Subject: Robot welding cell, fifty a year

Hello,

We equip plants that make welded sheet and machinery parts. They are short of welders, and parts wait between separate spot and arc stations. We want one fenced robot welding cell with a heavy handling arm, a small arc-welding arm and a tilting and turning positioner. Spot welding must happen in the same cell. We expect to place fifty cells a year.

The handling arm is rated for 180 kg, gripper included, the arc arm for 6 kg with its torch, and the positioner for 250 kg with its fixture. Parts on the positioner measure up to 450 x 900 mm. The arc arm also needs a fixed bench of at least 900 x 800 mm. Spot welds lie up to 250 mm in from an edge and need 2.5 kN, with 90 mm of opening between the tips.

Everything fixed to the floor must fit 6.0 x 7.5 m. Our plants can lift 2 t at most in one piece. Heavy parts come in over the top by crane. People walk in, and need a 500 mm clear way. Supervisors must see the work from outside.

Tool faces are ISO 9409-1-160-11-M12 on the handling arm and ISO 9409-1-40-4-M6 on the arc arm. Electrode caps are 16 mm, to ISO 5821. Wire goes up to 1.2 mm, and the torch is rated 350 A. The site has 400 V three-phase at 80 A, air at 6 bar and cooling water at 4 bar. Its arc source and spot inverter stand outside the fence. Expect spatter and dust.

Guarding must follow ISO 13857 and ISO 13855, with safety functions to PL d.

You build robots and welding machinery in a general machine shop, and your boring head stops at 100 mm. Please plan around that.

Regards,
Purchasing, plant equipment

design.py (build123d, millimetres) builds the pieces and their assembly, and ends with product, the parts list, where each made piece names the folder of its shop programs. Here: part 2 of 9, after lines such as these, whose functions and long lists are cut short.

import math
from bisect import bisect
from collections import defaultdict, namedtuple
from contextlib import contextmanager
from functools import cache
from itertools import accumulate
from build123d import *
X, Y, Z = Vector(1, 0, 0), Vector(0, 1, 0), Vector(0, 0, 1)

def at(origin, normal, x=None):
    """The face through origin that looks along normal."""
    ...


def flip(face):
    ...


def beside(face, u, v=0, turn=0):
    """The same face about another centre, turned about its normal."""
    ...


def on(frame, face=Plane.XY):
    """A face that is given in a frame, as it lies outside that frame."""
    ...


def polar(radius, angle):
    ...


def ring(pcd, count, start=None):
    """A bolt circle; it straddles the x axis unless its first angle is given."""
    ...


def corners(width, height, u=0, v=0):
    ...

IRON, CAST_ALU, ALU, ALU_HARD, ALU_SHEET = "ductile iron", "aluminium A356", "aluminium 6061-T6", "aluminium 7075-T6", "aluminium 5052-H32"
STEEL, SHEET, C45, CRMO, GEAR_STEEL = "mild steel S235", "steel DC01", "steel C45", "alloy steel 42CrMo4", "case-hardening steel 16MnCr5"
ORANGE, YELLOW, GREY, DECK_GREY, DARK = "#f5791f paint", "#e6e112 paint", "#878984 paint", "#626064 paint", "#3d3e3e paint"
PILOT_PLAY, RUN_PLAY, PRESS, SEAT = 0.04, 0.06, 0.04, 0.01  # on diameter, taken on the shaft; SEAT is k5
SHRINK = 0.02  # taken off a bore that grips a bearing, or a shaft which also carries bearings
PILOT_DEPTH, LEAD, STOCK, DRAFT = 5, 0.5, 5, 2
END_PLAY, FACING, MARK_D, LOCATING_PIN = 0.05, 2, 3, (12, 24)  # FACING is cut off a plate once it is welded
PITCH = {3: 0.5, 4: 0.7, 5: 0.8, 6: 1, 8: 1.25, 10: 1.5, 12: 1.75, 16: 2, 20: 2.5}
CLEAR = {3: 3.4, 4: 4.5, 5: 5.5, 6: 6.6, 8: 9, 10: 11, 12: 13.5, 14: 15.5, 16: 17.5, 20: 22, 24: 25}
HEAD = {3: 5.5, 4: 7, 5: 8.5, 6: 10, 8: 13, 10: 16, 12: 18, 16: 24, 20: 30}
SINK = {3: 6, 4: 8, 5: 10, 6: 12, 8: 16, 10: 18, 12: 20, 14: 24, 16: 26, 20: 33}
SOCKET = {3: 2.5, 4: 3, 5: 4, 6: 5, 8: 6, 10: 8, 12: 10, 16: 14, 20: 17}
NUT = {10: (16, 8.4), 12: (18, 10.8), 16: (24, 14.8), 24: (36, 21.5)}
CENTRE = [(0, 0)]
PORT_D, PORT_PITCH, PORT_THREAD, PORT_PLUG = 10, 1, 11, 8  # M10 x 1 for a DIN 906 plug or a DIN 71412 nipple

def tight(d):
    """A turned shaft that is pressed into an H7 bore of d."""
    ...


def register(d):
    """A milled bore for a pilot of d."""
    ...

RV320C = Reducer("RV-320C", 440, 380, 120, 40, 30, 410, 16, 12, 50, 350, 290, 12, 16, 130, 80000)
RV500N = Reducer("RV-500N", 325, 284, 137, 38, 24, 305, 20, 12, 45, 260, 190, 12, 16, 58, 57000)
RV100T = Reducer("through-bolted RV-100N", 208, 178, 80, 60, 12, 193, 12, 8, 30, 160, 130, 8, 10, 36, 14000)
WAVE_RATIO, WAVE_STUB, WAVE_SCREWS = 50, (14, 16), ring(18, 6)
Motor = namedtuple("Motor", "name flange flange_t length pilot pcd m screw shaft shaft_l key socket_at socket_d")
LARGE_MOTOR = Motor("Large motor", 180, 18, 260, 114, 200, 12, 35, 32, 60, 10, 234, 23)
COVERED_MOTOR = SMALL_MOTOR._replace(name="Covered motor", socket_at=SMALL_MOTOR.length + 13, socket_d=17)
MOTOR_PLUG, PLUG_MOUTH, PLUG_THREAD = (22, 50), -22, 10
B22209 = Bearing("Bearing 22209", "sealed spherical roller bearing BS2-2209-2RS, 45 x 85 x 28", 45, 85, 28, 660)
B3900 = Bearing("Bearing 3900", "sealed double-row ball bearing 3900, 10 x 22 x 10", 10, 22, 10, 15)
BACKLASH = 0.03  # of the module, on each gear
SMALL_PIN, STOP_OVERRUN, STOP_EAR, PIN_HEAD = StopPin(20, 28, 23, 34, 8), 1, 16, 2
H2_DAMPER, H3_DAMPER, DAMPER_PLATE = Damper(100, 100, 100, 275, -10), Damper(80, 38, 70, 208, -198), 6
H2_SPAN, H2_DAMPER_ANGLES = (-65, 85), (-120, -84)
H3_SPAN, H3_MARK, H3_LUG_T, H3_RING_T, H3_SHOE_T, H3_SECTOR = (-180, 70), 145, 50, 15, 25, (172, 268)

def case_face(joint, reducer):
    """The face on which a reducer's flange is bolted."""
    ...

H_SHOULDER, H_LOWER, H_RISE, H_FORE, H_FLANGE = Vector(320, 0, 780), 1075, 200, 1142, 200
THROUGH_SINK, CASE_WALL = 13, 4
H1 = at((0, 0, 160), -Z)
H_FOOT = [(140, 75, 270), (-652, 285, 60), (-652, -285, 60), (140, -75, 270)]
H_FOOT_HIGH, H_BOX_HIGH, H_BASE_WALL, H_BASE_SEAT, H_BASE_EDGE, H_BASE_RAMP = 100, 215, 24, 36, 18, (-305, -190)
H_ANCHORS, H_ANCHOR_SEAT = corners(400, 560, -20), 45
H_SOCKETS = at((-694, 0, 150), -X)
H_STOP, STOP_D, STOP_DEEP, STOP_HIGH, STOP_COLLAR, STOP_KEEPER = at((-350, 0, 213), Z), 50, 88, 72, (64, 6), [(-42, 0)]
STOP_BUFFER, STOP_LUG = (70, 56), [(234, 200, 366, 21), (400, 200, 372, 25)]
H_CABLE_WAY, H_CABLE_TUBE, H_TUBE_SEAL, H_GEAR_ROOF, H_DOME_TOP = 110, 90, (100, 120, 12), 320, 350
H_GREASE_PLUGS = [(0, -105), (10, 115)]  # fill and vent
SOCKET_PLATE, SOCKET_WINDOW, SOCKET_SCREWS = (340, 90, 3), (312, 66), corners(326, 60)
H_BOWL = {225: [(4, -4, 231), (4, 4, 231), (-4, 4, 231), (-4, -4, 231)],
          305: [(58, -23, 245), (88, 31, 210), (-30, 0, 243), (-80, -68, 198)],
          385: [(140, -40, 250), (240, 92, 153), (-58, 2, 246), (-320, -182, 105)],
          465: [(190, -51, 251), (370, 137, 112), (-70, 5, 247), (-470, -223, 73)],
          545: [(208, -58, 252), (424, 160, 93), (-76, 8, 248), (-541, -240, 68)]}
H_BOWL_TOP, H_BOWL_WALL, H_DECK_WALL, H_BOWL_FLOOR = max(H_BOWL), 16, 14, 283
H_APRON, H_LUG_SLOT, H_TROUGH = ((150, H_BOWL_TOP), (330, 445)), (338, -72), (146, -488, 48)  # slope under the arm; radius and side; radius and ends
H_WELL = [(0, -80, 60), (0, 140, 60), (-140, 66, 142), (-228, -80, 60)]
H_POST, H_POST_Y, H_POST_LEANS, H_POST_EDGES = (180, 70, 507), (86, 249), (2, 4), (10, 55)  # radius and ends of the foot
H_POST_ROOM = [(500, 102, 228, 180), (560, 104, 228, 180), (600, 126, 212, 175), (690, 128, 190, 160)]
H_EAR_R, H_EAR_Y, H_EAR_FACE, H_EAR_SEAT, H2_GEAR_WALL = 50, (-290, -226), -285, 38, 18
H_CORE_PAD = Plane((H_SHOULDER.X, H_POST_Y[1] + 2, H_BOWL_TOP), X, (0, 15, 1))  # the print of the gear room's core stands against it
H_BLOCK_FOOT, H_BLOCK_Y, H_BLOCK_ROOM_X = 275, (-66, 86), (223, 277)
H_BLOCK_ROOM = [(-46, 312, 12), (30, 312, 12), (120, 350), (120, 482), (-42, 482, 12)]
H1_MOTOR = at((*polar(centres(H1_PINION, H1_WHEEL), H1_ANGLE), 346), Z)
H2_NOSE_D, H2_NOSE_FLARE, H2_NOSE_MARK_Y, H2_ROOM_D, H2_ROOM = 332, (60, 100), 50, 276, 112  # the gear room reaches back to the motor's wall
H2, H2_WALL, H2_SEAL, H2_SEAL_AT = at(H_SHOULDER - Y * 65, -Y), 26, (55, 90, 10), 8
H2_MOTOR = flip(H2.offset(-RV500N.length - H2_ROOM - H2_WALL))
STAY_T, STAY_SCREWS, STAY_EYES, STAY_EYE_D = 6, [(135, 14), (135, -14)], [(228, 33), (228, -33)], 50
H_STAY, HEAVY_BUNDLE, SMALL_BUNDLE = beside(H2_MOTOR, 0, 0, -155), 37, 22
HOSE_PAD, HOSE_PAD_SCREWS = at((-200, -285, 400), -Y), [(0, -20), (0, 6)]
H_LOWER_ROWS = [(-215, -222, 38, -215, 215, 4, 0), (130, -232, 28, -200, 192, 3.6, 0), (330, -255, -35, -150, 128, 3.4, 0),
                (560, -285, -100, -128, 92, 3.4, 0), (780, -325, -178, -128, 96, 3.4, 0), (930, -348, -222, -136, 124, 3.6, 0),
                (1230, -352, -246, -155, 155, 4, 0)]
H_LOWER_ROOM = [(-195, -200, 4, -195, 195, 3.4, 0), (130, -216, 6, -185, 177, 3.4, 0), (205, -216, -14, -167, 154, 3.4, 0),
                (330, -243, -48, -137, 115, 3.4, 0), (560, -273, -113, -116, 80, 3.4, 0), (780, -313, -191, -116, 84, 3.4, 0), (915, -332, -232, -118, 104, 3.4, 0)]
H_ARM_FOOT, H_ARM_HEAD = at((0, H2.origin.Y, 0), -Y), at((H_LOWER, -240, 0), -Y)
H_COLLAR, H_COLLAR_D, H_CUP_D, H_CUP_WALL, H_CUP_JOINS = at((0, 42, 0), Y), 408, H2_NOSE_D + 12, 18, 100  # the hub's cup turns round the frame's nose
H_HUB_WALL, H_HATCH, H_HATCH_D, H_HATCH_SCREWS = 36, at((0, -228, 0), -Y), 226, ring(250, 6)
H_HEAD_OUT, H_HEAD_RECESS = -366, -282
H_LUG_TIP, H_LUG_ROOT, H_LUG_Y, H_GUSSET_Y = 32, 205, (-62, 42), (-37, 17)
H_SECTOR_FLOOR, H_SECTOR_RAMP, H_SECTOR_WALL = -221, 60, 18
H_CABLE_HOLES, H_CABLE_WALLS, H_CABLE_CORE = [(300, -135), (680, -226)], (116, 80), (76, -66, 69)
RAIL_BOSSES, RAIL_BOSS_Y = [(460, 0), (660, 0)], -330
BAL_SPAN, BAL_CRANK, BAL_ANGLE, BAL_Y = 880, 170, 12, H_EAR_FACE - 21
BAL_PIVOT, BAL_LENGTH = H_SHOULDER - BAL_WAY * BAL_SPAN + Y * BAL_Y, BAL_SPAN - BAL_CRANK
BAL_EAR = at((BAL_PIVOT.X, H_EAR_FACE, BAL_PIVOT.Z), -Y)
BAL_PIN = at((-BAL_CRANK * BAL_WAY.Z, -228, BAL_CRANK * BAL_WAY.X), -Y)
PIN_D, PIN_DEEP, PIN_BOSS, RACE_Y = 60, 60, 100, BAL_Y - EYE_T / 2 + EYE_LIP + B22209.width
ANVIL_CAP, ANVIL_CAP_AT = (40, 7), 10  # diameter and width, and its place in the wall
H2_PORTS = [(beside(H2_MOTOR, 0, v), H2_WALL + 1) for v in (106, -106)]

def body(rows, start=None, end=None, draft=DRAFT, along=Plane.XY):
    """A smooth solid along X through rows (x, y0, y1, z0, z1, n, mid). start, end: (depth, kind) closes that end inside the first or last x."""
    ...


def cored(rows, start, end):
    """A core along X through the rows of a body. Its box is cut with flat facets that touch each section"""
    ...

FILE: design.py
def outline(points):
    """A flat face through corners (x, y), or (x, y, radius) where they are rounded."""
    spots, runs = [Vector(p[0], p[1]) for p in points], []
    for k, point in enumerate(points):
        here = spots[k]
        if len(point) == 2:
            runs.append([here])
            continue
        back, ahead = (spots[k - 1] - here).normalized(), (spots[(k + 1) % len(spots)] - here).normalized()
        half = math.acos(back.dot(ahead)) / 2
        reach, rise = point[2] / math.tan(half), point[2] / math.sin(half) - point[2]
        runs.append([here + back * reach, here + (back + ahead).normalized() * rise, here + ahead * reach])
    edges = []
    for run, following in zip(runs, runs[1:] + runs[:1]):
        edges += [Edge.make_three_point_arc(*run)] if len(run) == 3 else []
        edges += [Edge.make_line(run[-1], following[0])] if (run[-1] - following[0]).length > 1e-6 else []
    return Face(Wire(edges))


def holed(face, d, points):
    return Face(face.outer_wire(), [*face.inner_wires(), *(Wire.make_circle(d / 2, Plane((*p, 0))) for p in points)])


def hull(circles, inset=0):
    """The flat face inside a band laid anticlockwise round circles (x, y, radius)."""
    pairs = list(zip(circles, circles[1:] + circles[:1]))
    normals = [math.degrees(math.atan2(b[1] - a[1], b[0] - a[0]) - math.acos((a[2] - b[2]) / math.dist(a[:2], b[:2]))) for a, b in pairs]
    on = lambda c, angle: Vector(c[0], c[1]) + Vector(polar(c[2] - inset, angle))
    edges = []
    for k, (a, b) in enumerate(pairs):
        first, sweep_angle = normals[k - 1], (normals[k] - normals[k - 1]) % 360
        edges.append(Edge.make_three_point_arc(on(a, first), on(a, first + sweep_angle / 2), on(a, normals[k])))
        edges.append(Edge.make_line(on(a, normals[k]), on(b, normals[k])))
    return Face(Wire(edges))


def mound(face, circles, height, edge, inset=0, draft=DRAFT):
    """A drafted pad on a face, with its top edge rounded."""
    pad = Solid.extrude_taper(hull(circles, inset), (0, 0, height), draft)
    return face * (pad.fillet(edge, pad.edges().group_by(Axis.Z)[-1]) if edge else pad)


def spun(face, points):
    """A body of revolution about a face's normal, through (radius, height) or (radius, height, corner radius)."""
    return face * Solid.revolve(Plane.XZ * outline(points), 360, Axis.Z).rotate(Axis.Z, 37)


def ridged(solid, face, low, high):
    """Trims both ends of a body, which lies along the face's normal, to the draft of a pattern that is drawn along the face's x."""
    reach = 1.1 * max(abs(v) for v in (face.to_local_coords(solid).bounding_box().min.X, face.to_local_coords(solid).bounding_box().max.X))
    fall = reach * math.tan(math.radians(1.1))
    roof = outline([(0.2, low), (reach, low + fall), (reach, high - fall), (0.2, high), (-reach, high - fall), (-reach, low + fall)])
    return (solid & (face * Solid.extrude(Plane.XZ.offset(1000) * roof, (0, 2000, 0)))).solid()


def barrel(face, d, low, high):
    """A boss or core print that lies in the parting."""
    return ridged(spun(face, [(0, low - 1), (d / 2, low - 1), (d / 2, high + 1), (0, high + 1)]), face, low, high)


def peg(face, d, low, high):
    """A boss or core print that stands along the pull, d across at its foot."""
    return spun(face, [(0, low), (d / 2, low), (d / 2 - abs(high - low) * math.tan(math.radians(DRAFT)), high), (0, high)])


def block(face, *layers):
    """A drafted block or gap through rectangles (height over the face, u from, u to, half width)."""
    return face * Solid.make_loft([Wire.make_polygon([(a, -half, z), (b, -half, z), (b, half, z), (a, half, z)]) for z, a, b, half in layers], ruled=True)


def fused(*solids):
    return solids[0].fuse(*solids[1:])


# ================================================================ Features
# Each feature notes its sizes, so that thread lists and machining programs take them from the model.
FEATURES = []


def note(kind, **sizes):
    FEATURES.append({"kind": kind, **sizes})


def casting(skin, *cores):
    """The raw casting: its outer body with machining stock, less its cores."""
    add(skin)
    for core in cores:
        add(core, mode=Mode.SUBTRACT)
    note("casting", skin=skin, cores=cores)


def plate(sketch, thickness):
    extrude(sketch, thickness, dir=Z)
    note("plate", face=sketch.face(), thickness=thickness)


def flat(width, height, thickness, corner=0, cutouts=()):
    """A rectangular plate about the origin, with round cut-outs (diameter, centres)."""
    with BuildSketch() as blank:
        RectangleRounded(width, height, corner) if corner else Rectangle(width, height)
        for d, points in cutouts:
            with Locations(*points):
                Circle(d / 2, mode=Mode.SUBTRACT)
    plate(blank.sketch, thickness)


def bar(length, **shape):
    """A length of stock along z: round or tube (d, wall), flat or box (w, h, wall)."""
    wall = shape.get("wall")
    with BuildSketch() as cut:
        if "d" in shape:
            Circle(shape["d"] / 2)
            if wall:
                Circle(shape["d"] / 2 - wall, mode=Mode.SUBTRACT)
        elif wall:
            shape["r"] = 2 * wall
            RectangleRounded(shape["w"], shape["h"], 2 * wall)
            RectangleRounded(shape["w"] - 2 * wall, shape["h"] - 2 * wall, wall, mode=Mode.SUBTRACT)
        else:
            Rectangle(shape["w"], shape["h"])
    extrude(cut.sketch, length)
    note("bar", section={"type": ("tube" if wall else "round") if "d" in shape else ("box" if wall else "rect"), **shape}, length=length)


def folded(points, thickness, width):
    """Sheet folded along the middle line through points (x, y), from z = 0 to width."""
    spots, sides, radius = [Vector(p) for p in points], ([], []), thickness * (1 if thickness < 6 else 1.25)
    ways = [(b - a).normalized() for a, b in zip(spots, spots[1:])]
    for spot, before, after in zip(spots, ways[:1] + ways, ways + ways[-1:]):
        shift, turn = Z.cross(before + after) * (thickness / 2 / (1 + before.dot(after))), before.cross(after).Z
        for side, hand in zip(sides, (1, -1)):
            corner = spot + shift * hand
            side.append((corner.X, corner.Y) if abs(turn) < 1e-9 else (corner.X, corner.Y, radius + thickness * (turn * hand < 0)))
    extrude(outline(sides[1] + sides[0][::-1]), width, dir=Z)
    note("folded", points=points, thickness=thickness, radius=radius, width=width)


def pierced(face, points, d, depth):
    """Holes that come with the blank."""
    add([Solid.make_cylinder(d / 2, depth, flip(beside(face, *p))) for p in points], mode=Mode.SUBTRACT)
    note("pierce", face=face, points=points, d=d, depth=depth)


def turned(outside, inside=(), lead=LEAD):
    """A revolved piece from steps (diameter, z from, z to) along z; a fourth size is the diameter at the end of a taper. Outer corners are chamfered."""
    run = lambda steps: [p for s in steps for p in ((s[0] / 2, s[1]), (s[-1 if len(s) > 3 else 0] / 2, s[2]))]
    sharp = run(outside) + (run(inside) or [(0, outside[0][1]), (0, outside[-1][2])])[::-1]
    sharp, profile = [Vector(p) for k, p in enumerate(sharp) if p != sharp[k - 1]], []
    for k, here in enumerate(sharp):
        back, ahead = sharp[k - 1] - here, sharp[(k + 1) % len(sharp)] - here
        if lead and here.X and ahead.normalized().cross(back.normalized()).Z > 0.9 and min(back.length, ahead.length) > 1.9 * lead:
            profile += [here + back.normalized() * lead, here + ahead.normalized() * lead]
        else:
            profile.append(here)
    profile = [(round(p.X, 4), round(p.Y, 4)) for p in profile]
    revolve(Plane.XZ * outline(profile), Axis.Z)
    note("turned", profile=profile)


def sunk(face, points, d, depth, above=0):
    return [Solid.make_cylinder(d / 2, depth + above, flip(beside(face, *p).offset(above))) for p in points]


def skimmed(face):
    """Mills away all that stands above a face."""
    add(Solid.make_box(4000, 4000, 50, beside(face, -2000, -2000)), mode=Mode.SUBTRACT)
    note("skim", face=face)


def faced(face, d, stock=12):
    """A round machined face."""
    bored(face.offset(stock), d, stock, fit=False)


def bored(face, d, depth, fit=True):
    """A flat-bottomed bore; one that fits gets a finish pass and a lead-in."""
    add(sunk(face, CENTRE, d, depth), mode=Mode.SUBTRACT)
    if fit:
        add(Solid.make_cone(d / 2 + LEAD, d / 2 - LEAD, 2 * LEAD, flip(face)), mode=Mode.SUBTRACT)
    note("bore", face=face, d=d, depth=depth, fit=fit)


def pocketed(face, width, height, corner, depth):
    extrude(face * outline([(*p, corner) for p in corners(width, height)]), depth, dir=-face.z_dir, mode=Mode.SUBTRACT)
    note("pocket", face=face, width=width, height=height, corner=corner, depth=depth)


def drilled(face, points, d, depth, ream=False):
    add(sunk(face, points, d, depth), mode=Mode.SUBTRACT)
    if ream:
        add(sunk(face, points, d - 0.2, depth + 1), mode=Mode.SUBTRACT)
    note("ream" if ream else "drill", face=face, points=points, d=d, depth=depth)


def blind(face, points, d, depth):
    """Holes that end in the drill's point."""
    add([spun(flip(beside(face, *p)), [(0, -1), (d / 2, -1), (d / 2, depth), (0, depth + 0.3 * d)]) for p in points], mode=Mode.SUBTRACT)
    note("drill", face=face, points=points, d=d, depth=depth, through=False)


def tooling_holes(height, points, depth):
    """The work is screwed to the mill's table through these"""
    drilled(Plane.XY.offset(height), points, CLEAR[8], depth)
    FEATURES[-1]["kind"] = "tooling"


def zero_mark(face):
    """A drilled spot, which lines up with its fellow across the joint when the axis is at zero"""
    blind(face.offset(1), CENTRE, MARK_D, 2.5)
    FEATURES[-1]["kind"] = "mark"


def ground(d, low, high):
    """A seat that is ground on a length of stock."""
    add(spun(Plane.XY, [(d / 2, low), (d, low), (d, high), (d / 2, high)]), mode=Mode.SUBTRACT)
    note("ground", d=d, low=low, high=high)


def tapped(face, points, m, depth, through=False):
    """Threads at their major diameter; under a blind one the core hole runs on for two pitches."""
    add(sunk(face, points, m, depth), mode=Mode.SUBTRACT)
    if not through:
        add(sunk(face, points, m - PITCH[m], depth + 2 * PITCH[m]), mode=Mode.SUBTRACT)
    note("tap", face=face, points=points, d=m, depth=depth, through=through)


def counterbored(seat, points, m, height):
    """Room for screw heads that bear on the seat."""
    add(sunk(seat, points, SINK[m], 0, height), mode=Mode.SUBTRACT)
    note("sink", face=seat.offset(height), points=points, d=SINK[m], depth=height)


def grease_ports(ports):
    """Inlet and outlet of a gear room, each as (face, depth). Fresh grease is pumped in at one until it comes out at the other, which vents the room"""
    for face, depth in ports:
        blind(face, CENTRE, PORT_D - PORT_PITCH, depth)
        add(sunk(face, CENTRE, PORT_D, PORT_THREAD, 1), mode=Mode.SUBTRACT)
        FEATURES[-1]["kind"] = "port"


def key_top(motor):
    return motor.shaft / 2 + 0.35 * motor.key


def keyway(motor, low, high):
    reach = round(key_top(motor) + 0.3, 1)
    add(Solid.make_box(reach, motor.key, high - low, Plane((0, -motor.key / 2, low))), mode=Mode.SUBTRACT)
    note("keyway", width=motor.key, reach=reach, low=low, high=high)


def flank(module, teeth, radius, backlash):
    """Half the angle, in degrees, that an involute tooth of 20 degrees takes at a radius."""
    pressure, pitch = math.radians(20), module * teeth / 2
    roll = math.acos(min(pitch * math.cos(pressure) / radius, 1))
    return math.degrees((math.pi * module / 2 - backlash) / (2 * pitch) + math.tan(pressure) - pressure - math.tan(roll) + roll)


def tooth_wire(teeth, levels):
    """All teeth round the z axis, the first on +x, from (radius, half angle) at the root and at three places up the flank."""
    edges = []
    for k in range(teeth):
        up, down = ([Vector(polar(r, 360 * k / teeth + hand * half)) for r, half in levels] for hand in (-1, 1))
        foot = (up[0] - up[1]).length > 1e-6
        edges += [Edge.make_line(*up[:2])] if foot else []
        edges += [Edge.make_three_point_arc(*up[1:]), Edge.make_line(up[3], down[3]), Edge.make_three_point_arc(*down[:0:-1])]
        edges += [Edge.make_line(down[1], down[0])] if foot else []
        edges.append(Edge.make_line(down[0], polar(levels[0][0], 360 * (k + 1) / teeth - levels[0][1])))
    return Wire(edges)


def tip(gear):
    return gear.module * (gear.teeth + 2)


def toothed(gear, low=0):
    """Cuts spur teeth into a blank."""
    module, teeth, width = gear
    root = module * (teeth / 2 - 1.25)
    radii = (root, max(root, module * teeth / 2 * math.cos(math.radians(20))), module * teeth / 2, tip(gear) / 2 + 0.05)
    gaps = Face(Wire.make_circle(tip(gear) / 2 + 1), [tooth_wire(teeth, [(r, flank(module, teeth, r, BACKLASH * module)) for r in radii])])
    extrude(Pos(0, 0, low) * gaps, width, dir=Z, mode=Mode.SUBTRACT, clean=False)
    note("teeth", gear=gear, low=low)


def reducer_seat(joint, reducer, stock=12):
    """Face, pilot bore and tapped bolt circle for a reducer's case."""
    face = case_face(joint, reducer)
    faced(face, reducer.flange_d + 70, stock)
    bored(face, register(reducer.body_d), reducer.length - reducer.flange_at - reducer.flange_t + 2)
    tapped(face, ring(reducer.pcd, reducer.count), reducer.m, reducer.screw - reducer.flange_t + 3)


def motor_seat(face, motor, wall, through=False):
    """Pilot bore and four tapped holes for a motor; the face looks toward the motor."""
    bored(face, register(motor.pilot), wall)
    tapped(face, ring(motor.pcd, 4), motor.m, wall if through else motor.screw - motor.flange_t + 1.5 * PITCH[motor.m] + 0.25, through)


def output_seat(joint, reducer, wall, face_d, sink):
    """Face, pilot recess and bolt circle for a reducer's output; the screws come through a wall from the far side."""
    face, points = flip(joint.offset(-PILOT_DEPTH)), ring(reducer.out_pcd, reducer.out_count)
    if face_d:
        faced(face, face_d)
    bored(face, register(reducer.out_d), PILOT_DEPTH)
    drilled(flip(joint), points, CLEAR[reducer.out_m], wall + 2)
    if sink:
        counterbored(joint.offset(wall), points, reducer.out_m, sink)


def tube_seal_seat(face, seal):
    """Seat of the lip seal that closes a gear room round its cable tube"""
    bored(face.offset(1), register(seal[1]), seal[2] + 1)


def stop_place(joint, stop, sunk_by=0):
    """Where a stop pin stands on the lower arm; the joint's x looks up the arm."""
    return flip(beside(joint.offset(-PILOT_DEPTH - sunk_by), *polar(stop.radius, stop.angle - 90)))


def arm_mark(joint, angle, radius):
    """The zero mark on the rim of a lower arm's hub, beside the notch of the stop ring or the spot on the reducer."""
    way = joint.from_local_coords(polar(1, angle - 90)) - joint.origin
    zero_mark(Plane(joint.origin + way * radius, joint.z_dir, way))


def dished(circles, height, rim, points, m, seat, edge=12, boss=None):
    """A cast cover, open toward -z, with its screws in scallops of the rim."""
    base = Plane.XY.offset(-2)
    room = mound(base.offset(-1), circles, height - 2, 4, rim)
    casting(mound(base, circles, height + 2, edge), room.cut(boss) if boss else room)
    skimmed(flip(Plane.XY))
    drilled(flip(Plane.XY), [(u, -v) for u, v in points], CLEAR[m], seat + 2)
    for point in points:
        on_edge = hull(circles).outer_wire().closest_points(Vertex(*point, 0))[0]
        bored(at((on_edge + Vector(point)) / 2 + Z * height, Z), 20, height - seat, fit=False)


# ================================================================ The list of pieces
PIECES, MODELS = {}, {}


def made(material, finish, **words):
    """Enters a made piece under its function's name."""
    def enter(function):
        folder = function.__name__.removeprefix("make_")
        name = folder.replace("_", " ").capitalize()
        PIECES[name], MODELS[name] = {"folder": folder, "material": material, "finish": finish, **words}, function
        return function
    return enter


def buy(name, sold_as, finish, grams, function, *sizes, **words):
    PIECES[name] = {"bought": sold_as, "finish": finish, **({"grams": round(grams)} if grams else {}), **words}
    MODELS[name] = lambda: function(*sizes)
    return name


def bought(sold_as, finish, grams, **words):
    """Enters a bought piece under its function's name."""
    def enter(function):
        buy(function.__name__.removeprefix("make_").replace("_", " ").capitalize(), sold_as, finish, grams, function, **words)
        return function
    return enter


# ================================================================ Standard parts and bought drives
ON_Z = (Align.CENTER, Align.CENTER, Align.MIN)


def make_screw(m, length):
    with BuildPart() as screw:
        turned([(m, -length, 0), (HEAD[m], 0, 0.9 * m), (HEAD[m], 0.9 * m, m, HEAD[m] - 0.2 * m)], lead=0)
        with BuildSketch(Plane.XY.offset(m)):
            RegularPolygon(SOCKET[m] / 2, 6, major_radius=False)
        extrude(amount=-0.55 * m, mode=Mode.SUBTRACT)
    return screw.part


def make_lock_nut(m):
    with BuildPart() as nut:
        with BuildSketch():
            RegularPolygon(NUT[m][0] / 2, 6, major_radius=False)
            Circle(m / 2, mode=Mode.SUBTRACT)
        extrude(amount=NUT[m][1])
        collar = (NUT[m][1], NUT[m][1] + 0.3 * m)
        turned([(0.94 * NUT[m][0], *collar, 0.8 * NUT[m][0])], [(m, *collar)], lead=0)
    return nut.part


def make_bolt(m, length):
    with BuildPart() as bolt:
        turned([(m, -length, 0)], lead=0)
        with BuildSketch():
            RegularPolygon(NUT[m][0] / 2, 6, major_radius=False)
        extrude(amount=0.625 * m)
    return bolt.part


def make_washer(bore, outside, thickness):
    with BuildPart() as disc:
        turned([(outside, 0, thickness)], [(bore, 0, thickness)], lead=0)
    return disc.part


def make_rivet_nut(m):
    """Flush with the sheet's face; the bulge that setting raises behind the sheet is left out"""
    with BuildPart() as nut:
        turned([(m + 2, -2 * m, 0)], lead=0)
        tapped(Plane.XY, CENTRE, m, 2 * m, through=True)
    return nut.part


def make_grommet(hole, bore, wall):
    with BuildPart() as piece:
        turned([(hole + 3, -wall - 2, -wall), (hole, -wall, 0), (hole + 4, 0, 2)], [(bore, -wall - 2, 2)], lead=0)
    return piece.part


def make_harness_bush(d, high, bore):
    """Follows the draft of a cored hole."""
    with BuildPart() as bush:
        add(peg(Plane.XY, d, 0, high))
        pierced(Plane.XY.offset(high), CENTRE, bore, high)
    return bush.part


def make_core_plug(d, high):
    with BuildPart() as stopper:
        add(peg(Plane.XY, d, 0, high))
    return stopper.part


@bought("screw plug DIN 906 M10 x 1, with thread sealant", "zinc steel", None, material=STEEL,
        threads=[{"male": True, "d": PORT_D, "pitch": PORT_PITCH, "from": [0, 0, 0], "to": [0, 0, -PORT_PLUG]}])
def make_grease_plug():
    with BuildPart() as stopper:
        turned([(PORT_D, -PORT_PLUG, 0)])
        with BuildSketch():
            RegularPolygon(2.5, 6, major_radius=False)
        extrude(amount=-4, mode=Mode.SUBTRACT)
    return stopper.part


def make_anchor(m, grip):
    """Stud, washer and nut of a bonded anchor; the eight diameters of stud in the floor are left out"""
    with BuildPart() as anchor:
        turned([(m, -grip, 0), (1.85 * m, 0, 3), (m, 3, NUT[m][1] + 7)], lead=0)
        with BuildSketch(Plane.XY.offset(3)):
            RegularPolygon(NUT[m][0] / 2, 6, major_radius=False)
        extrude(amount=NUT[m][1])
    return anchor.part


def make_bearing_ring(bearing, outer):
    """One ring of a bearing; the rolling elements are drawn as a rib on the outer ring that runs in the inner ring's track."""
    w, wall = bearing.width, bearing.outside - bearing.bore
    land, track = bearing.bore + 0.32 * wall, bearing.bore + 0.22 * wall
    with BuildPart() as race:
        if outer:
            lip = bearing.outside - 0.32 * wall
            turned([(bearing.outside, 0, w)], [(lip, 0, 0.3 * w), (track + 0.04, 0.3 * w, 0.7 * w), (lip, 0.7 * w, w)], lead=0)
        else:
            turned([(land, 0, 0.3 * w - 0.02), (track, 0.3 * w - 0.02, 0.7 * w + 0.02), (land, 0.7 * w + 0.02, w)], [(bearing.bore, 0, w)], lead=0)
    return race.part


@bought("rubber-cased sealing cap 40 x 7 FKM", "black rubber", 12, material="rubber FKM")
def make_sealing_cap():
    d, width = ANVIL_CAP
    with BuildPart() as cap:
        turned([(d, 0, width)], [(d - 6, 0, width - 2), (0, width - 2, width)])
    return cap.part


def make_lip_seal(shaft, outside, width):
    with BuildPart() as seal:
        turned([(outside, 0, width)], [(outside - 6, 0, width - 3), (shaft, width - 3, width - 2), (shaft + 3, width - 2, width)], lead=0)
    return seal.part


def rotor_steps(motor):
    """From the rear: resolver rotor, journal, brake disc, magnet rotor and front journal."""
    f, length, journal = motor.flange, motor.length, motor.shaft + 3
    marks = [round(-length * share) for share in (0.92, 0.85, 0.76, 0.72, 0.64, 0.14)] + [3]
    return [(round(d), a, b) for d, a, b in zip((0.3 * f, journal, 0.6 * f, journal, 0.54 * f, journal), marks, marks[1:])]


def make_motor_stator(motor):
    """Flange, eight-sided stator and brake housing, resolver cap, and the keyed M23, M17 or M15 socket for its one hybrid lead."""
    f, cap = motor.flange, round(0.2 * motor.length)
    with BuildPart() as stator:
        with BuildSketch():
            Rectangle(f, f)
            Circle(0.65 * f + 2 * (f < 120), mode=Mode.INTERSECT)
            with Locations(*ring(motor.pcd, 4)):
                Circle(CLEAR[motor.m] / 2, mode=Mode.SUBTRACT)
        extrude(amount=-motor.flange_t)
        with BuildSketch(Plane.XY.offset(-motor.flange_t)):
            RegularPolygon(f / 2 - 3, 8, major_radius=False, rotation=22.5)
        extrude(amount=motor.flange_t + cap - motor.length)
        with BuildSketch(Plane.XY.offset(cap - motor.length)):
            RegularPolygon(f / 2 - 6, 8, major_radius=False, rotation=22.5)
        extrude(amount=-cap)
        chamfer(stator.edges().group_by(Axis.Z)[0], round(f / 16))
        Cylinder((motor.pilot - PILOT_PLAY) / 2, 3, align=ON_Z)
        angled = motor.socket_at > motor.length
        if angled:
            with Locations((PLUG_MOUTH - 2, 0, -motor.length)):
                Box(16, 22, 24, align=(Align.MAX, Align.CENTER, Align.MAX))
        mouth, bore = at((PLUG_MOUTH + PLUG_THREAD if angled else f / 2 - 1, 0, -motor.socket_at), -X), motor.socket_d / 2 - 2
        with Locations(mouth):
            Cylinder(motor.socket_d / 2, PLUG_THREAD + 2 if angled else 7, align=ON_Z)
        with BuildSketch(mouth):
            Circle(bore)
            with Locations((bore, 0)):
                Rectangle(3, 2, mode=Mode.SUBTRACT)
        extrude(amount=8, mode=Mode.SUBTRACT)
        for k, (d, low, high) in enumerate(rotor_steps(motor)):
            gap, end = (RUN_PLAY, 0) if k % 2 else (1, 0.1)
            with Locations((0, 0, low - end)):
                Cylinder((d + gap) / 2, high - low + 2 * end, align=ON_Z, mode=Mode.SUBTRACT)
    return stator.part


def make_motor_rotor(motor):
    with BuildPart() as rotor:
        turned([*rotor_steps(motor), (motor.shaft + SEAT, 3, motor.shaft_l)])
        with Locations((0, 0, 8)):
            Box(key_top(motor), motor.key - 0.02, motor.shaft_l - 9, align=(Align.MIN, Align.CENTER, Align.MIN))
    return rotor.part


@bought("keyed hybrid motor plug M17 x 1, 630 V 14 A, with coupling nut", "zinc steel", 45,
        threads=[{"male": False, "d": COVERED_MOTOR.socket_d, "pitch": 1, "from": [0, 0, 0], "to": [0, 0, PLUG_THREAD]}])
def make_motor_plug():
    with BuildPart() as shell:
        d, length = MOTOR_PLUG
        turned([(d, 0, 18), (d - 3, 18, length - 8), (d - 3, length - 8, length, 12)], [(COVERED_MOTOR.socket_d, 0, PLUG_THREAD), (0, PLUG_THREAD, length)], lead=0)
    return shell.part


def make_reducer_case(reducer):
    """Pin ring with its bolt flange and the rear wall that guides the input; the main bearings' shoulder holds the output captive."""
    d, low, top, bore = reducer.body_d - PILOT_PLAY, -reducer.length, -reducer.flange_at, reducer.out_d + RUN_PLAY
    rear = [(bore, low, 0.7 * low)] if reducer is RV100T else [(reducer.bore + 0.5, low, low + CASE_WALL), (bore, low + CASE_WALL, 0.7 * low)]
    with BuildPart() as case:
        turned([(d, low, top - reducer.flange_t), (reducer.flange_d, top - reducer.flange_t, top), (d, top, -8)],
               [*rear, (bore - 16, 0.7 * low, 0.35 * low), (bore, 0.35 * low, -8)])
        pierced(Plane.XY.offset(top), ring(reducer.pcd, reducer.count), CLEAR[reducer.m], reducer.flange_t)
        if reducer is not RV100T:  # grease passes at the three crankshafts
            pierced(flip(Plane.XY.offset(low)), ring((reducer.bore + reducer.out_d) / 2, 3), (reducer.out_d - reducer.bore) // 3, CASE_WALL)
        zero_mark(at((d / 2, 0, -12), X))
    return case.part


def make_reducer_output(reducer, through):
    """Carrier with its crankshafts and discs, tapped in its face or bolted right through."""
    d, low, points = reducer.out_d - PILOT_PLAY, -reducer.length, ring(reducer.out_pcd, reducer.out_count)
    rear = low if through else low + CASE_WALL + 0.5
    with BuildPart() as output:
        turned([(d, rear, 0.7 * low - 0.05), (d - 16, 0.7 * low - 0.05, 0.35 * low + 0.05), (d, 0.35 * low + 0.05, 0)],
               [(reducer.bore, rear, -30.05), (reducer.bore + 10, -30.05, -14.95), (reducer.bore, -14.95, 0)])
        if through:
            pierced(Plane.XY, points, CLEAR[reducer.out_m], reducer.length)
            pierced(flip(Plane.XY.offset(low)), points, SINK[reducer.out_m], THROUGH_SINK)
        else:
            tapped(Plane.XY, points, reducer.out_m, 2 * reducer.out_m)
    return output.part


def make_reducer_input(reducer, reach, end):
    """Input gear shaft. It ends at reach in a keyed sleeve for a motor, or in a seat of that diameter for a spur wheel."""
    d = reducer.bore - RUN_PLAY
    with BuildPart() as shaft:
        if isinstance(end, Motor):
            mouth, deep = 5 - reach, end.shaft_l - reach
            turned([(H2_SEAL[0] if reducer is RV500N else d - 1, mouth, -29.5), (d + 8, -29.5, -15.5)], [(end.shaft, mouth, deep), (0, deep, -15.5)])
            keyway(end, mouth, deep)
        else:
            hollow = [(reducer.bore - 20, -reach, -15)] if reducer.size.endswith("C") else []
            turned([(tight(end), -reach, -reducer.length - 3), (d, -reducer.length - 3, -30), (d + 8, -30, -15)], hollow)
    return shaft.part


def make_wave_case(wave):
    """Circular spline and outer ring of the output bearing."""
    d, low, top, bore = wave.body_d - PILOT_PLAY, -wave.length, -wave.flange_at, wave.out_d + RUN_PLAY
    with BuildPart() as case:
        turned([(d, low, top - wave.flange_t), (wave.flange_d, top - wave.flange_t, top), (d, top, -2)],
               [(B3900.bore + 0.5, low, low + 3), (bore, low + 3, -12), (bore - 4, -12, -8), (bore, -8, -2)], lead=0.3)
        pierced(Plane.XY.offset(top), ring(wave.pcd, wave.count), CLEAR[wave.m], wave.flange_t)
        zero_mark(at((0, d / 2, -5), Y))
    return case.part


def make_wave_output(wave, stub):
    """Flexspline hub, with a stub shaft (diameter, length) or a tapped face. Through its bore an anvil backs the input shaft while a gear is pressed on."""
    d, rear = wave.out_d - PILOT_PLAY, 3.5 - wave.length
    steps = [(d, rear, -12.05), (d - 4, -12.05, -7.95), (d, -7.95, 0), *([(stub[0] + SEAT, 0, stub[1])] if stub else [])]
    with BuildPart() as output:
        turned(steps, [(B3900.bore + SEAT + RUN_PLAY, rear, -18.05), (18, -18.05, -11.95), (8, -11.95, steps[-1][2])], lead=0.3)
        if not stub:
            tapped(Plane.XY, WAVE_SCREWS, wave.m, 6.5)
    return output.part


def make_wave_input(reach, hub):
    """Wave generator with its shaft; a gear's hub, if it has one, stops on a collar."""
    d = B3900.bore + SEAT
    end = [(d, -reach, hub - reach), (13, hub - reach, hub + 3 - reach), (d, hub + 3 - reach, -18)] if hub else [(d, -reach, -18)]
    with BuildPart() as shaft:
        turned([*end, (17, -18, -12)], lead=0.3)
    return shaft.part


def eccentric_ring(size, motor, wall):
    """The motor's pilot enters at z = 0; the collar lies in the gear room."""
    turned([(size.d - PILOT_PLAY, 0, wall), (size.collar_d, wall, wall + size.collar_t)], [(size.bore, 0, wall + size.collar_t)])
    bored(flip(beside(Plane.XY, 0, -size.throw)), register(motor.pilot), 4)


def stop_ring(stop):
    """Its ears meet the buffer one degree beyond each end of the range; the notch is the zero mark."""
    size, ends = stop.reducer, sorted(stop.angle + stop.sense * angle for angle in stop.span)
    clear, rim = math.degrees(math.asin(stop.pin.buffer_d / 2 / stop.radius)) + STOP_OVERRUN, size.flange_d / 2 + 1
    with BuildSketch() as blank:
        Circle(rim)
        for edge, way in ((ends[0] - clear, -1), (ends[1] + clear, 1)):
            reach = stop.radius + 0.7 * stop.pin.d
            add(outline([polar(rim - 8, edge), (*polar(reach, edge), 4), (*polar(reach, edge + way * STOP_EAR), 4), polar(rim - 8, edge + way * 1.8 * STOP_EAR)][::way]))
        Circle(size.body_d / 2 + 0.25, mode=Mode.SUBTRACT)
        with Locations(polar(rim, stop.mark)):
            Rectangle(MARK_D, MARK_D, rotation=stop.mark + 45, mode=Mode.SUBTRACT)
    plate(blank.sketch, stop.pin.ring_t)
    drilled(Plane.XY.offset(stop.pin.ring_t), ring(size.pcd, size.count), CLEAR[size.m], stop.pin.ring_t)


def arm_stop_pin(pin):
    """Its head keeps the buffer on."""
    turned([(tight(pin.d), -pin.seat, pin.out - PIN_HEAD), (pin.d + 4, pin.out - PIN_HEAD, pin.out)])


def spur_gear(gear, bore, motor=None):
    """A plain spur gear, shrunk on its shaft; on a motor it is keyed as well."""
    turned([(tip(gear), 0, gear.width)], [(bore - SHRINK if motor else bore, 0, gear.width)])
    if motor:
        keyway(motor, 0, gear.width)
    toothed(gear)


# ================================================================ Heavy arm
def socket_window(face):
    pocketed(face.offset(16), SOCKET_PLATE[0] + 10, SOCKET_PLATE[1] + 10, 12, 16)
    pocketed(face, *SOCKET_WINDOW, 8, 26)
    tapped(face, SOCKET_SCREWS, 5, 9)

def heavy_base_body(wall=0):
    """One shell from the round nose to the connector plate, whose back rises in a wave; with a wall, the room under it."""
    floor, (crest, dip) = -STOCK - bool(wall), (x - wall / 2 for x in H_BASE_RAMP)
    side = outline([(-800, -20), (500, -20), (500, H_FOOT_HIGH - wall), (dip, H_FOOT_HIGH - wall, 90 + wall), (crest, H_BOX_HIGH - wall, 60 - wall), (-800, H_BOX_HIGH - wall)])
    shell = (mound(Plane.XY.offset(floor), H_FOOT, H_BOX_HIGH + 20, 0, wall, 3) & Solid.extrude(Plane.XZ.offset(400) * side, Y * 800)).solid()
    brow = [edge for edge in shell.edges() if min(v.Z for v in edge.vertices()) > floor + 1 and (abs(edge.center().Y) > 1 or not crest - 100 < edge.center().X < dip + 100)]
    return shell.fillet(6 if wall else H_BASE_EDGE, brow)


@made(IRON, ORANGE)
def make_heavy_base():
    neck = spun(Plane.XY, [(0, 80), (300, 80), (300, 96), (256, 104, 30), (246, 144, 16), (212, 146, 8), (208, 170), (0, 170)])
    skin = fused(heavy_base_body(), neck).cut(*[peg(at((*p, 0), Z), 92, H_BOX_HIGH, H_ANCHOR_SEAT + 4) for p in H_ANCHORS])
    hollow = fused(heavy_base_body(H_BASE_WALL), peg(Plane.XY, 460, -8, 120))
    hollow = hollow.cut(*[peg(at((*p, 0), Z), 126, H_BOX_HIGH, -10) for p in H_ANCHORS], peg(H_STOP, 116, -10, -STOP_DEEP))
    with BuildPart() as base:
        casting(skin, fused(hollow, peg(H_STOP, STOP_D - 8, -STOP_DEEP - 4, 20)))
        skimmed(flip(Plane.XY))
        output_seat(H1, RV320C, H_BASE_SEAT, 440, 6)
        bored(flip(H1), H_CABLE_WAY, 42)  # seat of the cable tube
        for spot in H_ANCHORS:
            faced(at((*spot, H_ANCHOR_SEAT), Z), 54, 5)
        drilled(Plane.XY.offset(H_ANCHOR_SEAT), H_ANCHORS, CLEAR[24], H_ANCHOR_SEAT)
        faced(beside(H_STOP, -12), 100, 4)
        bored(H_STOP, STOP_COLLAR[0] + 1, STOP_COLLAR[1], fit=False)
        bored(H_STOP.offset(-STOP_COLLAR[1]), STOP_D, STOP_DEEP - STOP_COLLAR[1])
        tapped(H_STOP, STOP_KEEPER, 10, 25)
        zero_mark(beside(flip(H1).offset(PILOT_DEPTH), RV320C.body_d / 2 + 9))
        socket_window(H_SOCKETS)
    return base.part


def cable_tube(seat, bore, seal, deep, high):
    """Leads the harness through a hollow reducer, and is the inner wall of its gear room; a lip seal runs on its far end"""
    turned([(tight(seat), -deep, 0), (seat + 4, 0, 3), (seal[0], 3, high - 3), (seal[0], high - 3, high, seal[0] - 2)], [(bore, -deep, high)])


@made(ALU, "aluminium")
def make_heavy_cable_tube():
    with BuildPart() as tube:
        cable_tube(H_CABLE_WAY, H_CABLE_TUBE, H_TUBE_SEAL, 30, H_DOME_TOP + 2 - H1.origin.Z)
    return tube.part


def shoulder_damper(end, shoulder=0):
    """The seat of the damper at the low (0) or high (1) end of axis 2, as the lower arm sees it from that angle; its x points away from the axis."""
    angle, way = H2_DAMPER_ANGLES[end] + shoulder, 2 * end - 1
    middle = Plane((*polar(H2_DAMPER.radius, angle), H2.origin.Y - H2_DAMPER.y), polar(1, angle), polar(way, angle + 90))
    return on(H2, middle).offset(-H2_DAMPER.length / 2)


def stop_block(foot):
    """Stands on the bowl's floor against the post, under the lower arm's hub."""
    seats = [shoulder_damper(end) for end in (0, 1)]
    tops = [beside(seat, -H2_DAMPER.wide / 2).origin for seat in seats]
    heel, toe = beside(seats[0], H2_DAMPER.wide / 2 + 5).origin, beside(seats[1], H2_DAMPER.wide / 2 + 5).origin
    lean = math.tan(math.radians(DRAFT))
    side = outline([(heel.X - lean * (heel.Z - foot), foot), (toe.X + lean * (toe.Z - foot), foot), *((p.X, p.Z) for p in (toe, tops[1], tops[0], heel))])
    flanks = block(at((H_SHOULDER.X, 0, 0), Z, Y), (H_BLOCK_FOOT - 1, H_BLOCK_Y[0] - 4, H_BLOCK_Y[1] + 14, 300), (600, H_BLOCK_Y[0] + 4, H_BLOCK_Y[1] + 6, 300))
    return (Solid.extrude(Plane.XZ.offset(100) * side, Y * 220) & flanks).solid()


def stay_seat(face, through):
    faced(beside(face, 155), 110, 30)
    tapped(face, STAY_SCREWS, 8, 12 if through else 16, through)


def bowl(wall=0):
    """The frame's outer body; with a wall, the room in it, whose flat stern and bow lie higher by that much."""
    levels = list(H_BOWL.items())
    return Solid.make_loft([(Pos(0, 0, z + wall * (0 < k < len(levels) - 1)) * hull(circles, wall)).outer_wire() for k, (z, circles) in enumerate(levels)])


def over_deck(wall=0):
    """What is hollowed out of the bowl's top: the apron under the lower arm, the slot for its lugs, and the trough under the balancer."""
    (crest, top), (toe, low) = H_APRON
    (slot_r, slot_y), (trough_r, stern, bow), post = H_LUG_SLOT, H_TROUGH, H_POST_Y[0] - 1 + wall
    slope = outline([(crest - 20 - 2 * wall, top + 10), (toe - wall / 4, low - wall, 200), (600, low - wall), (600, top + 10)])
    return [Solid.extrude(Plane.XZ.offset(400) * slope, Y * (400 + post)),
            Solid.make_cylinder(slot_r + wall, post - slot_y + wall, at(H_SHOULDER + Y * (slot_y - wall), Y, Z)),
            barrel(at((0, BAL_Y, BAL_PIVOT.Z + 3), X, Z), 2 * (trough_r + wall), stern - wall, bow + wall)]


def upright(x, z, radius, foot, sides, leans, edges):
    """A drafted post with a round head about (x, z), which stands from foot = (height, rear, front) between two sides along y; both sides have rounded edges."""
    low, rear, front = foot
    shape = Solid.extrude(Plane.XZ.offset(400) * hull([(rear + 60, low - 70, 60), (front - 60, low - 70, 60), (x, z, radius)]), Y * 800)
    right, left = ((z + radius - low) * math.tan(math.radians(lean)) for lean in leans)
    shape = (shape & block(at((x, 0, 0), Z, Y), (low, *sides, 500), (z + radius + 1, sides[0] + right, sides[1] - left, 500))).solid()
    for side, edge in zip((0, -1), edges):
        shape = shape.fillet(edge, [e for e in shape.faces().filter_by(GeomType.PLANE).sort_by(Axis.Y)[side].edges() if e.center().Z > low + 1])
    return shape


@made(IRON, ORANGE)
def make_heavy_frame():
    """One closed bowl carries the post of axis 2 and the balancer's ear. The springs' 32 kN put 40 MPa on the ear's root."""
    top, (post_r, *post_foot) = H_BOWL_TOP, H_POST
    post = upright(H_SHOULDER.X, H_SHOULDER.Z, post_r, (top, *post_foot), H_POST_Y, H_POST_LEANS, H_POST_EDGES)
    axis, tip_y, (flare, root) = at(H_SHOULDER, Y, Z), case_face(H2, RV500N).origin.Y - STOCK - 3, H2_NOSE_FLARE
    nose = ridged(spun(axis, [(0, tip_y - 1), (H2_NOSE_D / 2, tip_y - 1), (H2_NOSE_D / 2, flare, 40), (post_r - 4, root), (post_r - 4, root + 12), (0, root + 12)]), axis, tip_y, 200)
    ear = Solid.extrude(Plane.XZ.offset(400) * hull([(BAL_PIVOT.X, BAL_PIVOT.Z, H_EAR_R), (BAL_PIVOT.X - 2, top - 20, H_EAR_R + 4)]), Y * 400)
    ear = ear & mound(Plane.XY.offset(top), [(*p, 24) for p in corners(58, H_EAR_Y[1] - H_EAR_Y[0] - 48, BAL_PIVOT.X, sum(H_EAR_Y) / 2)], 110, 0, draft=1.2)
    dome = spun(Plane.XY, [(0, 200), (400, 200), (400, H_BOWL_FLOOR), (204, H_BOWL_FLOOR), (204, 294), (199, 299), (172, 299), (172, H_DOME_TOP - 7), (165, H_DOME_TOP), (0, H_DOME_TOP)])
    web = Solid.make_box(400, H_BOWL_WALL, 300, Plane((H_APRON[0][0], H_POST_Y[0], H_BOWL_FLOOR - 10)))  # carries the post's inner wall down to the floor
    room = bowl(H_BOWL_WALL).split(Plane.XY.offset(top - H_DECK_WALL), Keep.BOTTOM)
    for metal in (*over_deck(H_DECK_WALL), dome, web, stop_block(H_BLOCK_FOOT), mound(H1_MOTOR.offset(-34), [(*p, 20) for p in corners(160, 150, -5)], 38.5, 0),
                  peg(H1_MOTOR, 146, -76, -30), *sunk(HOSE_PAD, CENTRE, 64, 26, 20), Solid.make_box(200, 400, 50, Plane((H_TROUGH[1] - 200, -400, top - 42)))):
        room = room.cut(metal).solids().sort_by(SortBy.VOLUME)[-1]
    gear_room = spun(Plane.XY, [(0, 195), (184, 195), (186, 279), (150, 279), (150, H_GEAR_ROOF - 3), (147, H_GEAR_ROOF), (56, H_GEAR_ROOF), (56, 360), (0, 360)])
    bore_wall = Solid.make_cylinder(RV500N.body_d / 2 + H2_GEAR_WALL, H_POST_Y[1], axis)  # parts the gear room from the hollow post
    block_room = Solid.extrude(Plane.YZ.offset(H_BLOCK_ROOM_X[0]) * outline(H_BLOCK_ROOM), X * (H_BLOCK_ROOM_X[1] - H_BLOCK_ROOM_X[0]))
    post_room = block(at((H_SHOULDER.X - 20, 0, 0), Z, Y), *H_POST_ROOM).cut(bore_wall)
    room = fused(room, gear_room, post_room, block_room, peg(H1_MOTOR, 108, -60, 14), mound(Plane.XY.offset(top - 30), H_WELL, 70, 0))
    seat = mound(flip(Plane.XY.offset(top)), [(x, -y, r) for x, y, r in H_BOWL[top][::-1]], 120, 0, -30)  # the deck's cores lie in prints round the rim
    seat = seat.split(Plane((0, H_POST_Y[0] - 1.5, top), X, (0, 30, -1)), Keep.BOTTOM)
    apron, slot, trough = over_deck()
    deck_cores = (fused(apron, slot) & seat).cut(stop_block(H_BLOCK_FOOT)).solid(), (trough & seat).solid()
    rise = H_SHOULDER.Z - top
    pad = Solid.extrude(H_CORE_PAD * outline([(56, 0), (-56, 0), (-48, 90 - rise), (48, 90 - rise)]), Y * -14)
    tail_print = Solid.extrude(H_CORE_PAD * outline([(50, 0), (-50, 0), (-40, -rise - 42, 30), (40, -rise - 42, 30)]), Y * 100)
    floor, tail = H2_MOTOR.origin.Y - H2_WALL, H_POST_Y[1] + 16
    gear_core = spun(axis, [(0, tip_y - 7), (H2_ROOM_D / 2, tip_y - 7), (H2_ROOM_D / 2, floor), (36, floor), (36, tail), (0, tail)])
    bore_core = fused(ridged(gear_core, axis, tip_y - 6, 300), barrel(axis, 120, -60, 0), tail_print)
    saddle = block(at((H_SHOULDER.X, 0, 0), Z, Y), (top, -80, 120, post_r + 30), (H_SHOULDER.Z + 6, -72, 112, post_r + 22))  # the core under the nose bears the front print
    saddle = saddle.cut(post, nose, bore_core, stop_block(H_APRON[1][1])).solid()
    with BuildPart() as frame:
        casting(fused(bowl(), post, nose, ear.solid(), pad, stop_block(H_APRON[1][1]), block(Plane.XY, *STOP_LUG)), room, bore_core, saddle, *deck_cores)
        skimmed(case_face(H1, RV320C))
        reducer_seat(H1, RV320C)
        tube_seal_seat(flip(Plane.XY.offset(H_GEAR_ROOF)), H_TUBE_SEAL)
        tapped(Plane.XY.offset(H_DOME_TOP), H_GREASE_PLUGS, 10, H_DOME_TOP - H_GEAR_ROOF, through=True)
        pocketed(H1_MOTOR.offset(30), 186, 186, 26, 30)
        motor_seat(H1_MOTOR, LARGE_MOTOR, 62)
        reducer_seat(H2, RV500N)
        zero_mark(at(H_SHOULDER + X * (H2_NOSE_D / 2) + Y * H2_NOSE_MARK_Y, X))
        faced(BAL_EAR, 150, 32)
        bored(BAL_EAR, B22209.bore, H_EAR_SEAT)
        tapped(BAL_EAR.offset(-H_EAR_SEAT), CENTRE, 16, H_EAR_Y[1] - H_EAR_FACE - H_EAR_SEAT, through=True)
        faced(HOSE_PAD, 104, 14)
        tapped(HOSE_PAD, HOSE_PAD_SCREWS, 10, 20)
        faced(H2_MOTOR, 244, 40)
        motor_seat(H2_MOTOR, LARGE_MOTOR, H2_SEAL_AT)
        bored(H2_MOTOR.offset(-H2_SEAL_AT), *H2_SEAL[1:])
        bored(H2_MOTOR.offset(-H2_SEAL_AT - H2_SEAL[2]), H2_SEAL[1] - 8, H2_WALL + 1 - H2_SEAL_AT - H2_SEAL[2], fit=False)
        stay_seat(H_STAY, through=False)
        for end in (0, 1):
            tapped(shoulder_damper(end), CENTRE, 10, 22)
        grease_ports(H2_PORTS)
    return frame.part


@made(STEEL, ORANGE)
def make_harness_stay():
    """One on each arm. The first eye holds the harness; on the small arm the second holds the weld package and the wire conduit."""
    blank = hull([*[(*p, STAY_EYE_D / 2 + 9) for p in STAY_EYES[::-1]], *[(*p, 11) for p in STAY_SCREWS]])
    with BuildPart() as stay:
        plate(holed(holed(blank, STAY_EYE_D, STAY_EYES), CLEAR[8], STAY_SCREWS), STAY_T)
    return stay.part


def shoulder_lugs():
    """Two plates on the lower arm's hub, backed by gussets; they meet the dampers squarely, one degree beyond the range."""
    arm, tips = Plane(H_SHOULDER, Z, -X), []
    for end, limit in enumerate(H2_SPAN):
        face = shoulder_damper(end, limit + math.copysign(STOP_OVERRUN, limit)).offset(H2_DAMPER.length)
        tips.append([arm.to_local_coords(beside(face, u).offset(w).origin) for u, w in ((-100, 0), (H2_DAMPER.wide / 2 - 2, 0), (H2_DAMPER.wide / 2 - 2, H_LUG_TIP))])
    back, front = ([(p.X, p.Z, *[6] * (k > 0)) for k, p in enumerate(lug)] for lug in tips)
    heels = [(x - 8, z - math.copysign(4, z)) for x, z, _ in (back[-1], front[-1])]
    gussets = outline([heels[0], (H_LUG_ROOT - 6, 140, 60), (H_LUG_ROOT, 0.2), (H_LUG_ROOT - 6, -140, 60), heels[1]])
    plates = outline([*back, (max(back[-1][0], front[-1][0]) + 12, 0.2), *front[::-1]])
    return [ridged(Solid.extrude(Plane.XZ.offset(100) * side, Y * 200), at((0, 0, 0), Y, Z), *span) for side, span in ((plates, H_LUG_Y), (gussets, H_GUSSET_Y))]


def elbow_dampers():
    return [at((H_LOWER - H3_DAMPER.radius, H3_DAMPER.y, hand * H3_LUG_T / 2), Z * hand) for hand in (1, -1)]


def sector_room(wall=0):
    """The lower arm's inner side steps back for the stop ring's sector."""
    x, y = H_LOWER - H3_SECTOR[1] - 4 - wall / 3, H_SECTOR_FLOOR - wall
    layer = lambda z, back: Wire.make_polygon([(x - 2 * H_SECTOR_RAMP, y + 100 - back, z), (x, y - back, z), (H_LOWER, y - back, z), (H_LOWER, y + 100 - back, z)])
    return Solid.make_loft([layer(-200, 4), layer(0.3, 0), layer(200, 4)], ruled=True)


@made(IRON, ORANGE)
def make_heavy_lower_arm():
    foot, head = at((0, 0, 0), Y, Z), at((H_LOWER, 0, 0), Y, Z)
    crown = spun(head, [(0, H_HEAD_OUT - 2), (146, H_HEAD_OUT - 2), (163, H_HEAD_OUT + 16, 14), (163, -226), (0, -226)])
    lug_x = elbow_dampers()[0].origin.X
    lug = lambda z, inset: (z, lug_x - 130, lug_x + H3_DAMPER.wide / 2 - inset, 29 - inset)
    elbow_lug = block(at((0, H3_DAMPER.y - 10, 0), Z), lug(-H3_LUG_T / 2, 1), lug(0.3, 0), lug(H3_LUG_T / 2, 1))
    skin = fused(body(H_LOWER_ROWS, (215, "y"), (155, "y")).cut(sector_room()), elbow_lug, barrel(foot, H_COLLAR_D, -70, H_COLLAR.origin.Y + STOCK + 1), barrel(foot, 408, -235, -170),
                 ridged(crown, head, H_HEAD_OUT, -229), *[barrel(at((x, 0, z), Y, Z), 44, RAIL_BOSS_Y - 4, -255) for x, z in RAIL_BOSSES],
                 ridged(Solid.make_cylinder(PIN_BOSS / 2, 100, flip(BAL_PIN.offset(10))), foot, -234, -148), *shoulder_lugs())
    floor, cup_y = flip(H_ARM_FOOT.offset(H_HUB_WALL + STOCK)), H_ARM_FOOT.origin.Y + PILOT_DEPTH
    cup = fused(Solid.make_cylinder(H_CUP_D / 2 + H_CUP_WALL, 200, floor), Solid.make_box(400, 200, 600, Plane((H_CUP_JOINS - 400, floor.origin.Y, -300))))
    room = cored(H_LOWER_ROOM, (195, "y"), (20, "flat")).cut(Solid.make_cylinder(PIN_BOSS / 2 - 2, PIN_DEEP + 24, flip(BAL_PIN)), sector_room(H_SECTOR_WALL), cup)
    tail_print = ridged(Solid.extrude(H_HATCH.offset(2) * hull([(0, 20, 70), (BAL_PIN.origin.X, BAL_PIN.origin.Z, 28)]), Y * -50), foot, -270, 0)
    room = fused(room, barrel(foot, H_HATCH_D, -275, -150), tail_print, *sunk(BAL_PIN, CENTRE, PIN_D - 10, PIN_DEEP - STOCK, STOCK),
                 peg(floor, 150, -24, 12), *[peg(at((*p, z), Z), *H_CABLE_CORE) for p, z in zip(H_CABLE_HOLES, H_CABLE_WALLS)])
    cup_core = fused(barrel(foot, H_CUP_D - 2 * STOCK, cup_y + STOCK, H_COLLAR.origin.Y + 2 * STOCK), barrel(foot, 240, 0, 170))
    with BuildPart() as arm:
        casting(skin, room, cup_core, ridged(spun(head, [(0, -420), (122, -420), (116, H_HEAD_RECESS, 5), (0, H_HEAD_RECESS)]), head, -416, 0))
        faced(H_COLLAR, H_COLLAR_D + 12)
        bored(H_COLLAR, H_CUP_D, H_COLLAR.origin.Y - cup_y, fit=False)
        output_seat(H_ARM_FOOT, RV500N, H_HUB_WALL, 0, 0)
        faced(H_ARM_FOOT.offset(H_HUB_WALL), H_HATCH_D - 6, 24)
        faced(flip(H_ARM_HEAD.offset(-PILOT_DEPTH)), 334, 24)
        tapped(elbow_dampers()[0], CENTRE, 10, H3_LUG_T, through=True)
        zero_mark(at(H_COLLAR.origin - Z * (H_CUP_D / 2 + 6), Y))
        arm_mark(H_ARM_HEAD, H3_MARK, 163)
        output_seat(H_ARM_HEAD, RV500N, H_HUB_WALL, 0, 0)
        faced(H_ARM_HEAD.offset(H_HUB_WALL), H_HATCH_D - 6, 8)
        faced(H_HATCH, 412)
        tapped(H_HATCH, H_HATCH_SCREWS, 6, 15)
        faced(BAL_PIN, PIN_BOSS + 10)
        bored(BAL_PIN, PIN_D, PIN_DEEP)
        tapped(BAL_PIN.offset(-PIN_DEEP), CENTRE, 16, 24, through=True)
        for x, z in RAIL_BOSSES:
            faced(at((x, RAIL_BOSS_Y, z), -Y), 50)
        tapped(at((0, RAIL_BOSS_Y, 0), -Y), RAIL_BOSSES, 12, 24)
    return arm.part


@made(SHEET, ORANGE)
def make_heavy_shoulder_cover():
    with BuildPart() as cover:
        with BuildSketch() as disc:
            Circle(134)
            with Locations(*H_HATCH_SCREWS):
                Circle(CLEAR[6] / 2, mode=Mode.SUBTRACT)
        plate(disc.sketch, 3)
    return cover.part
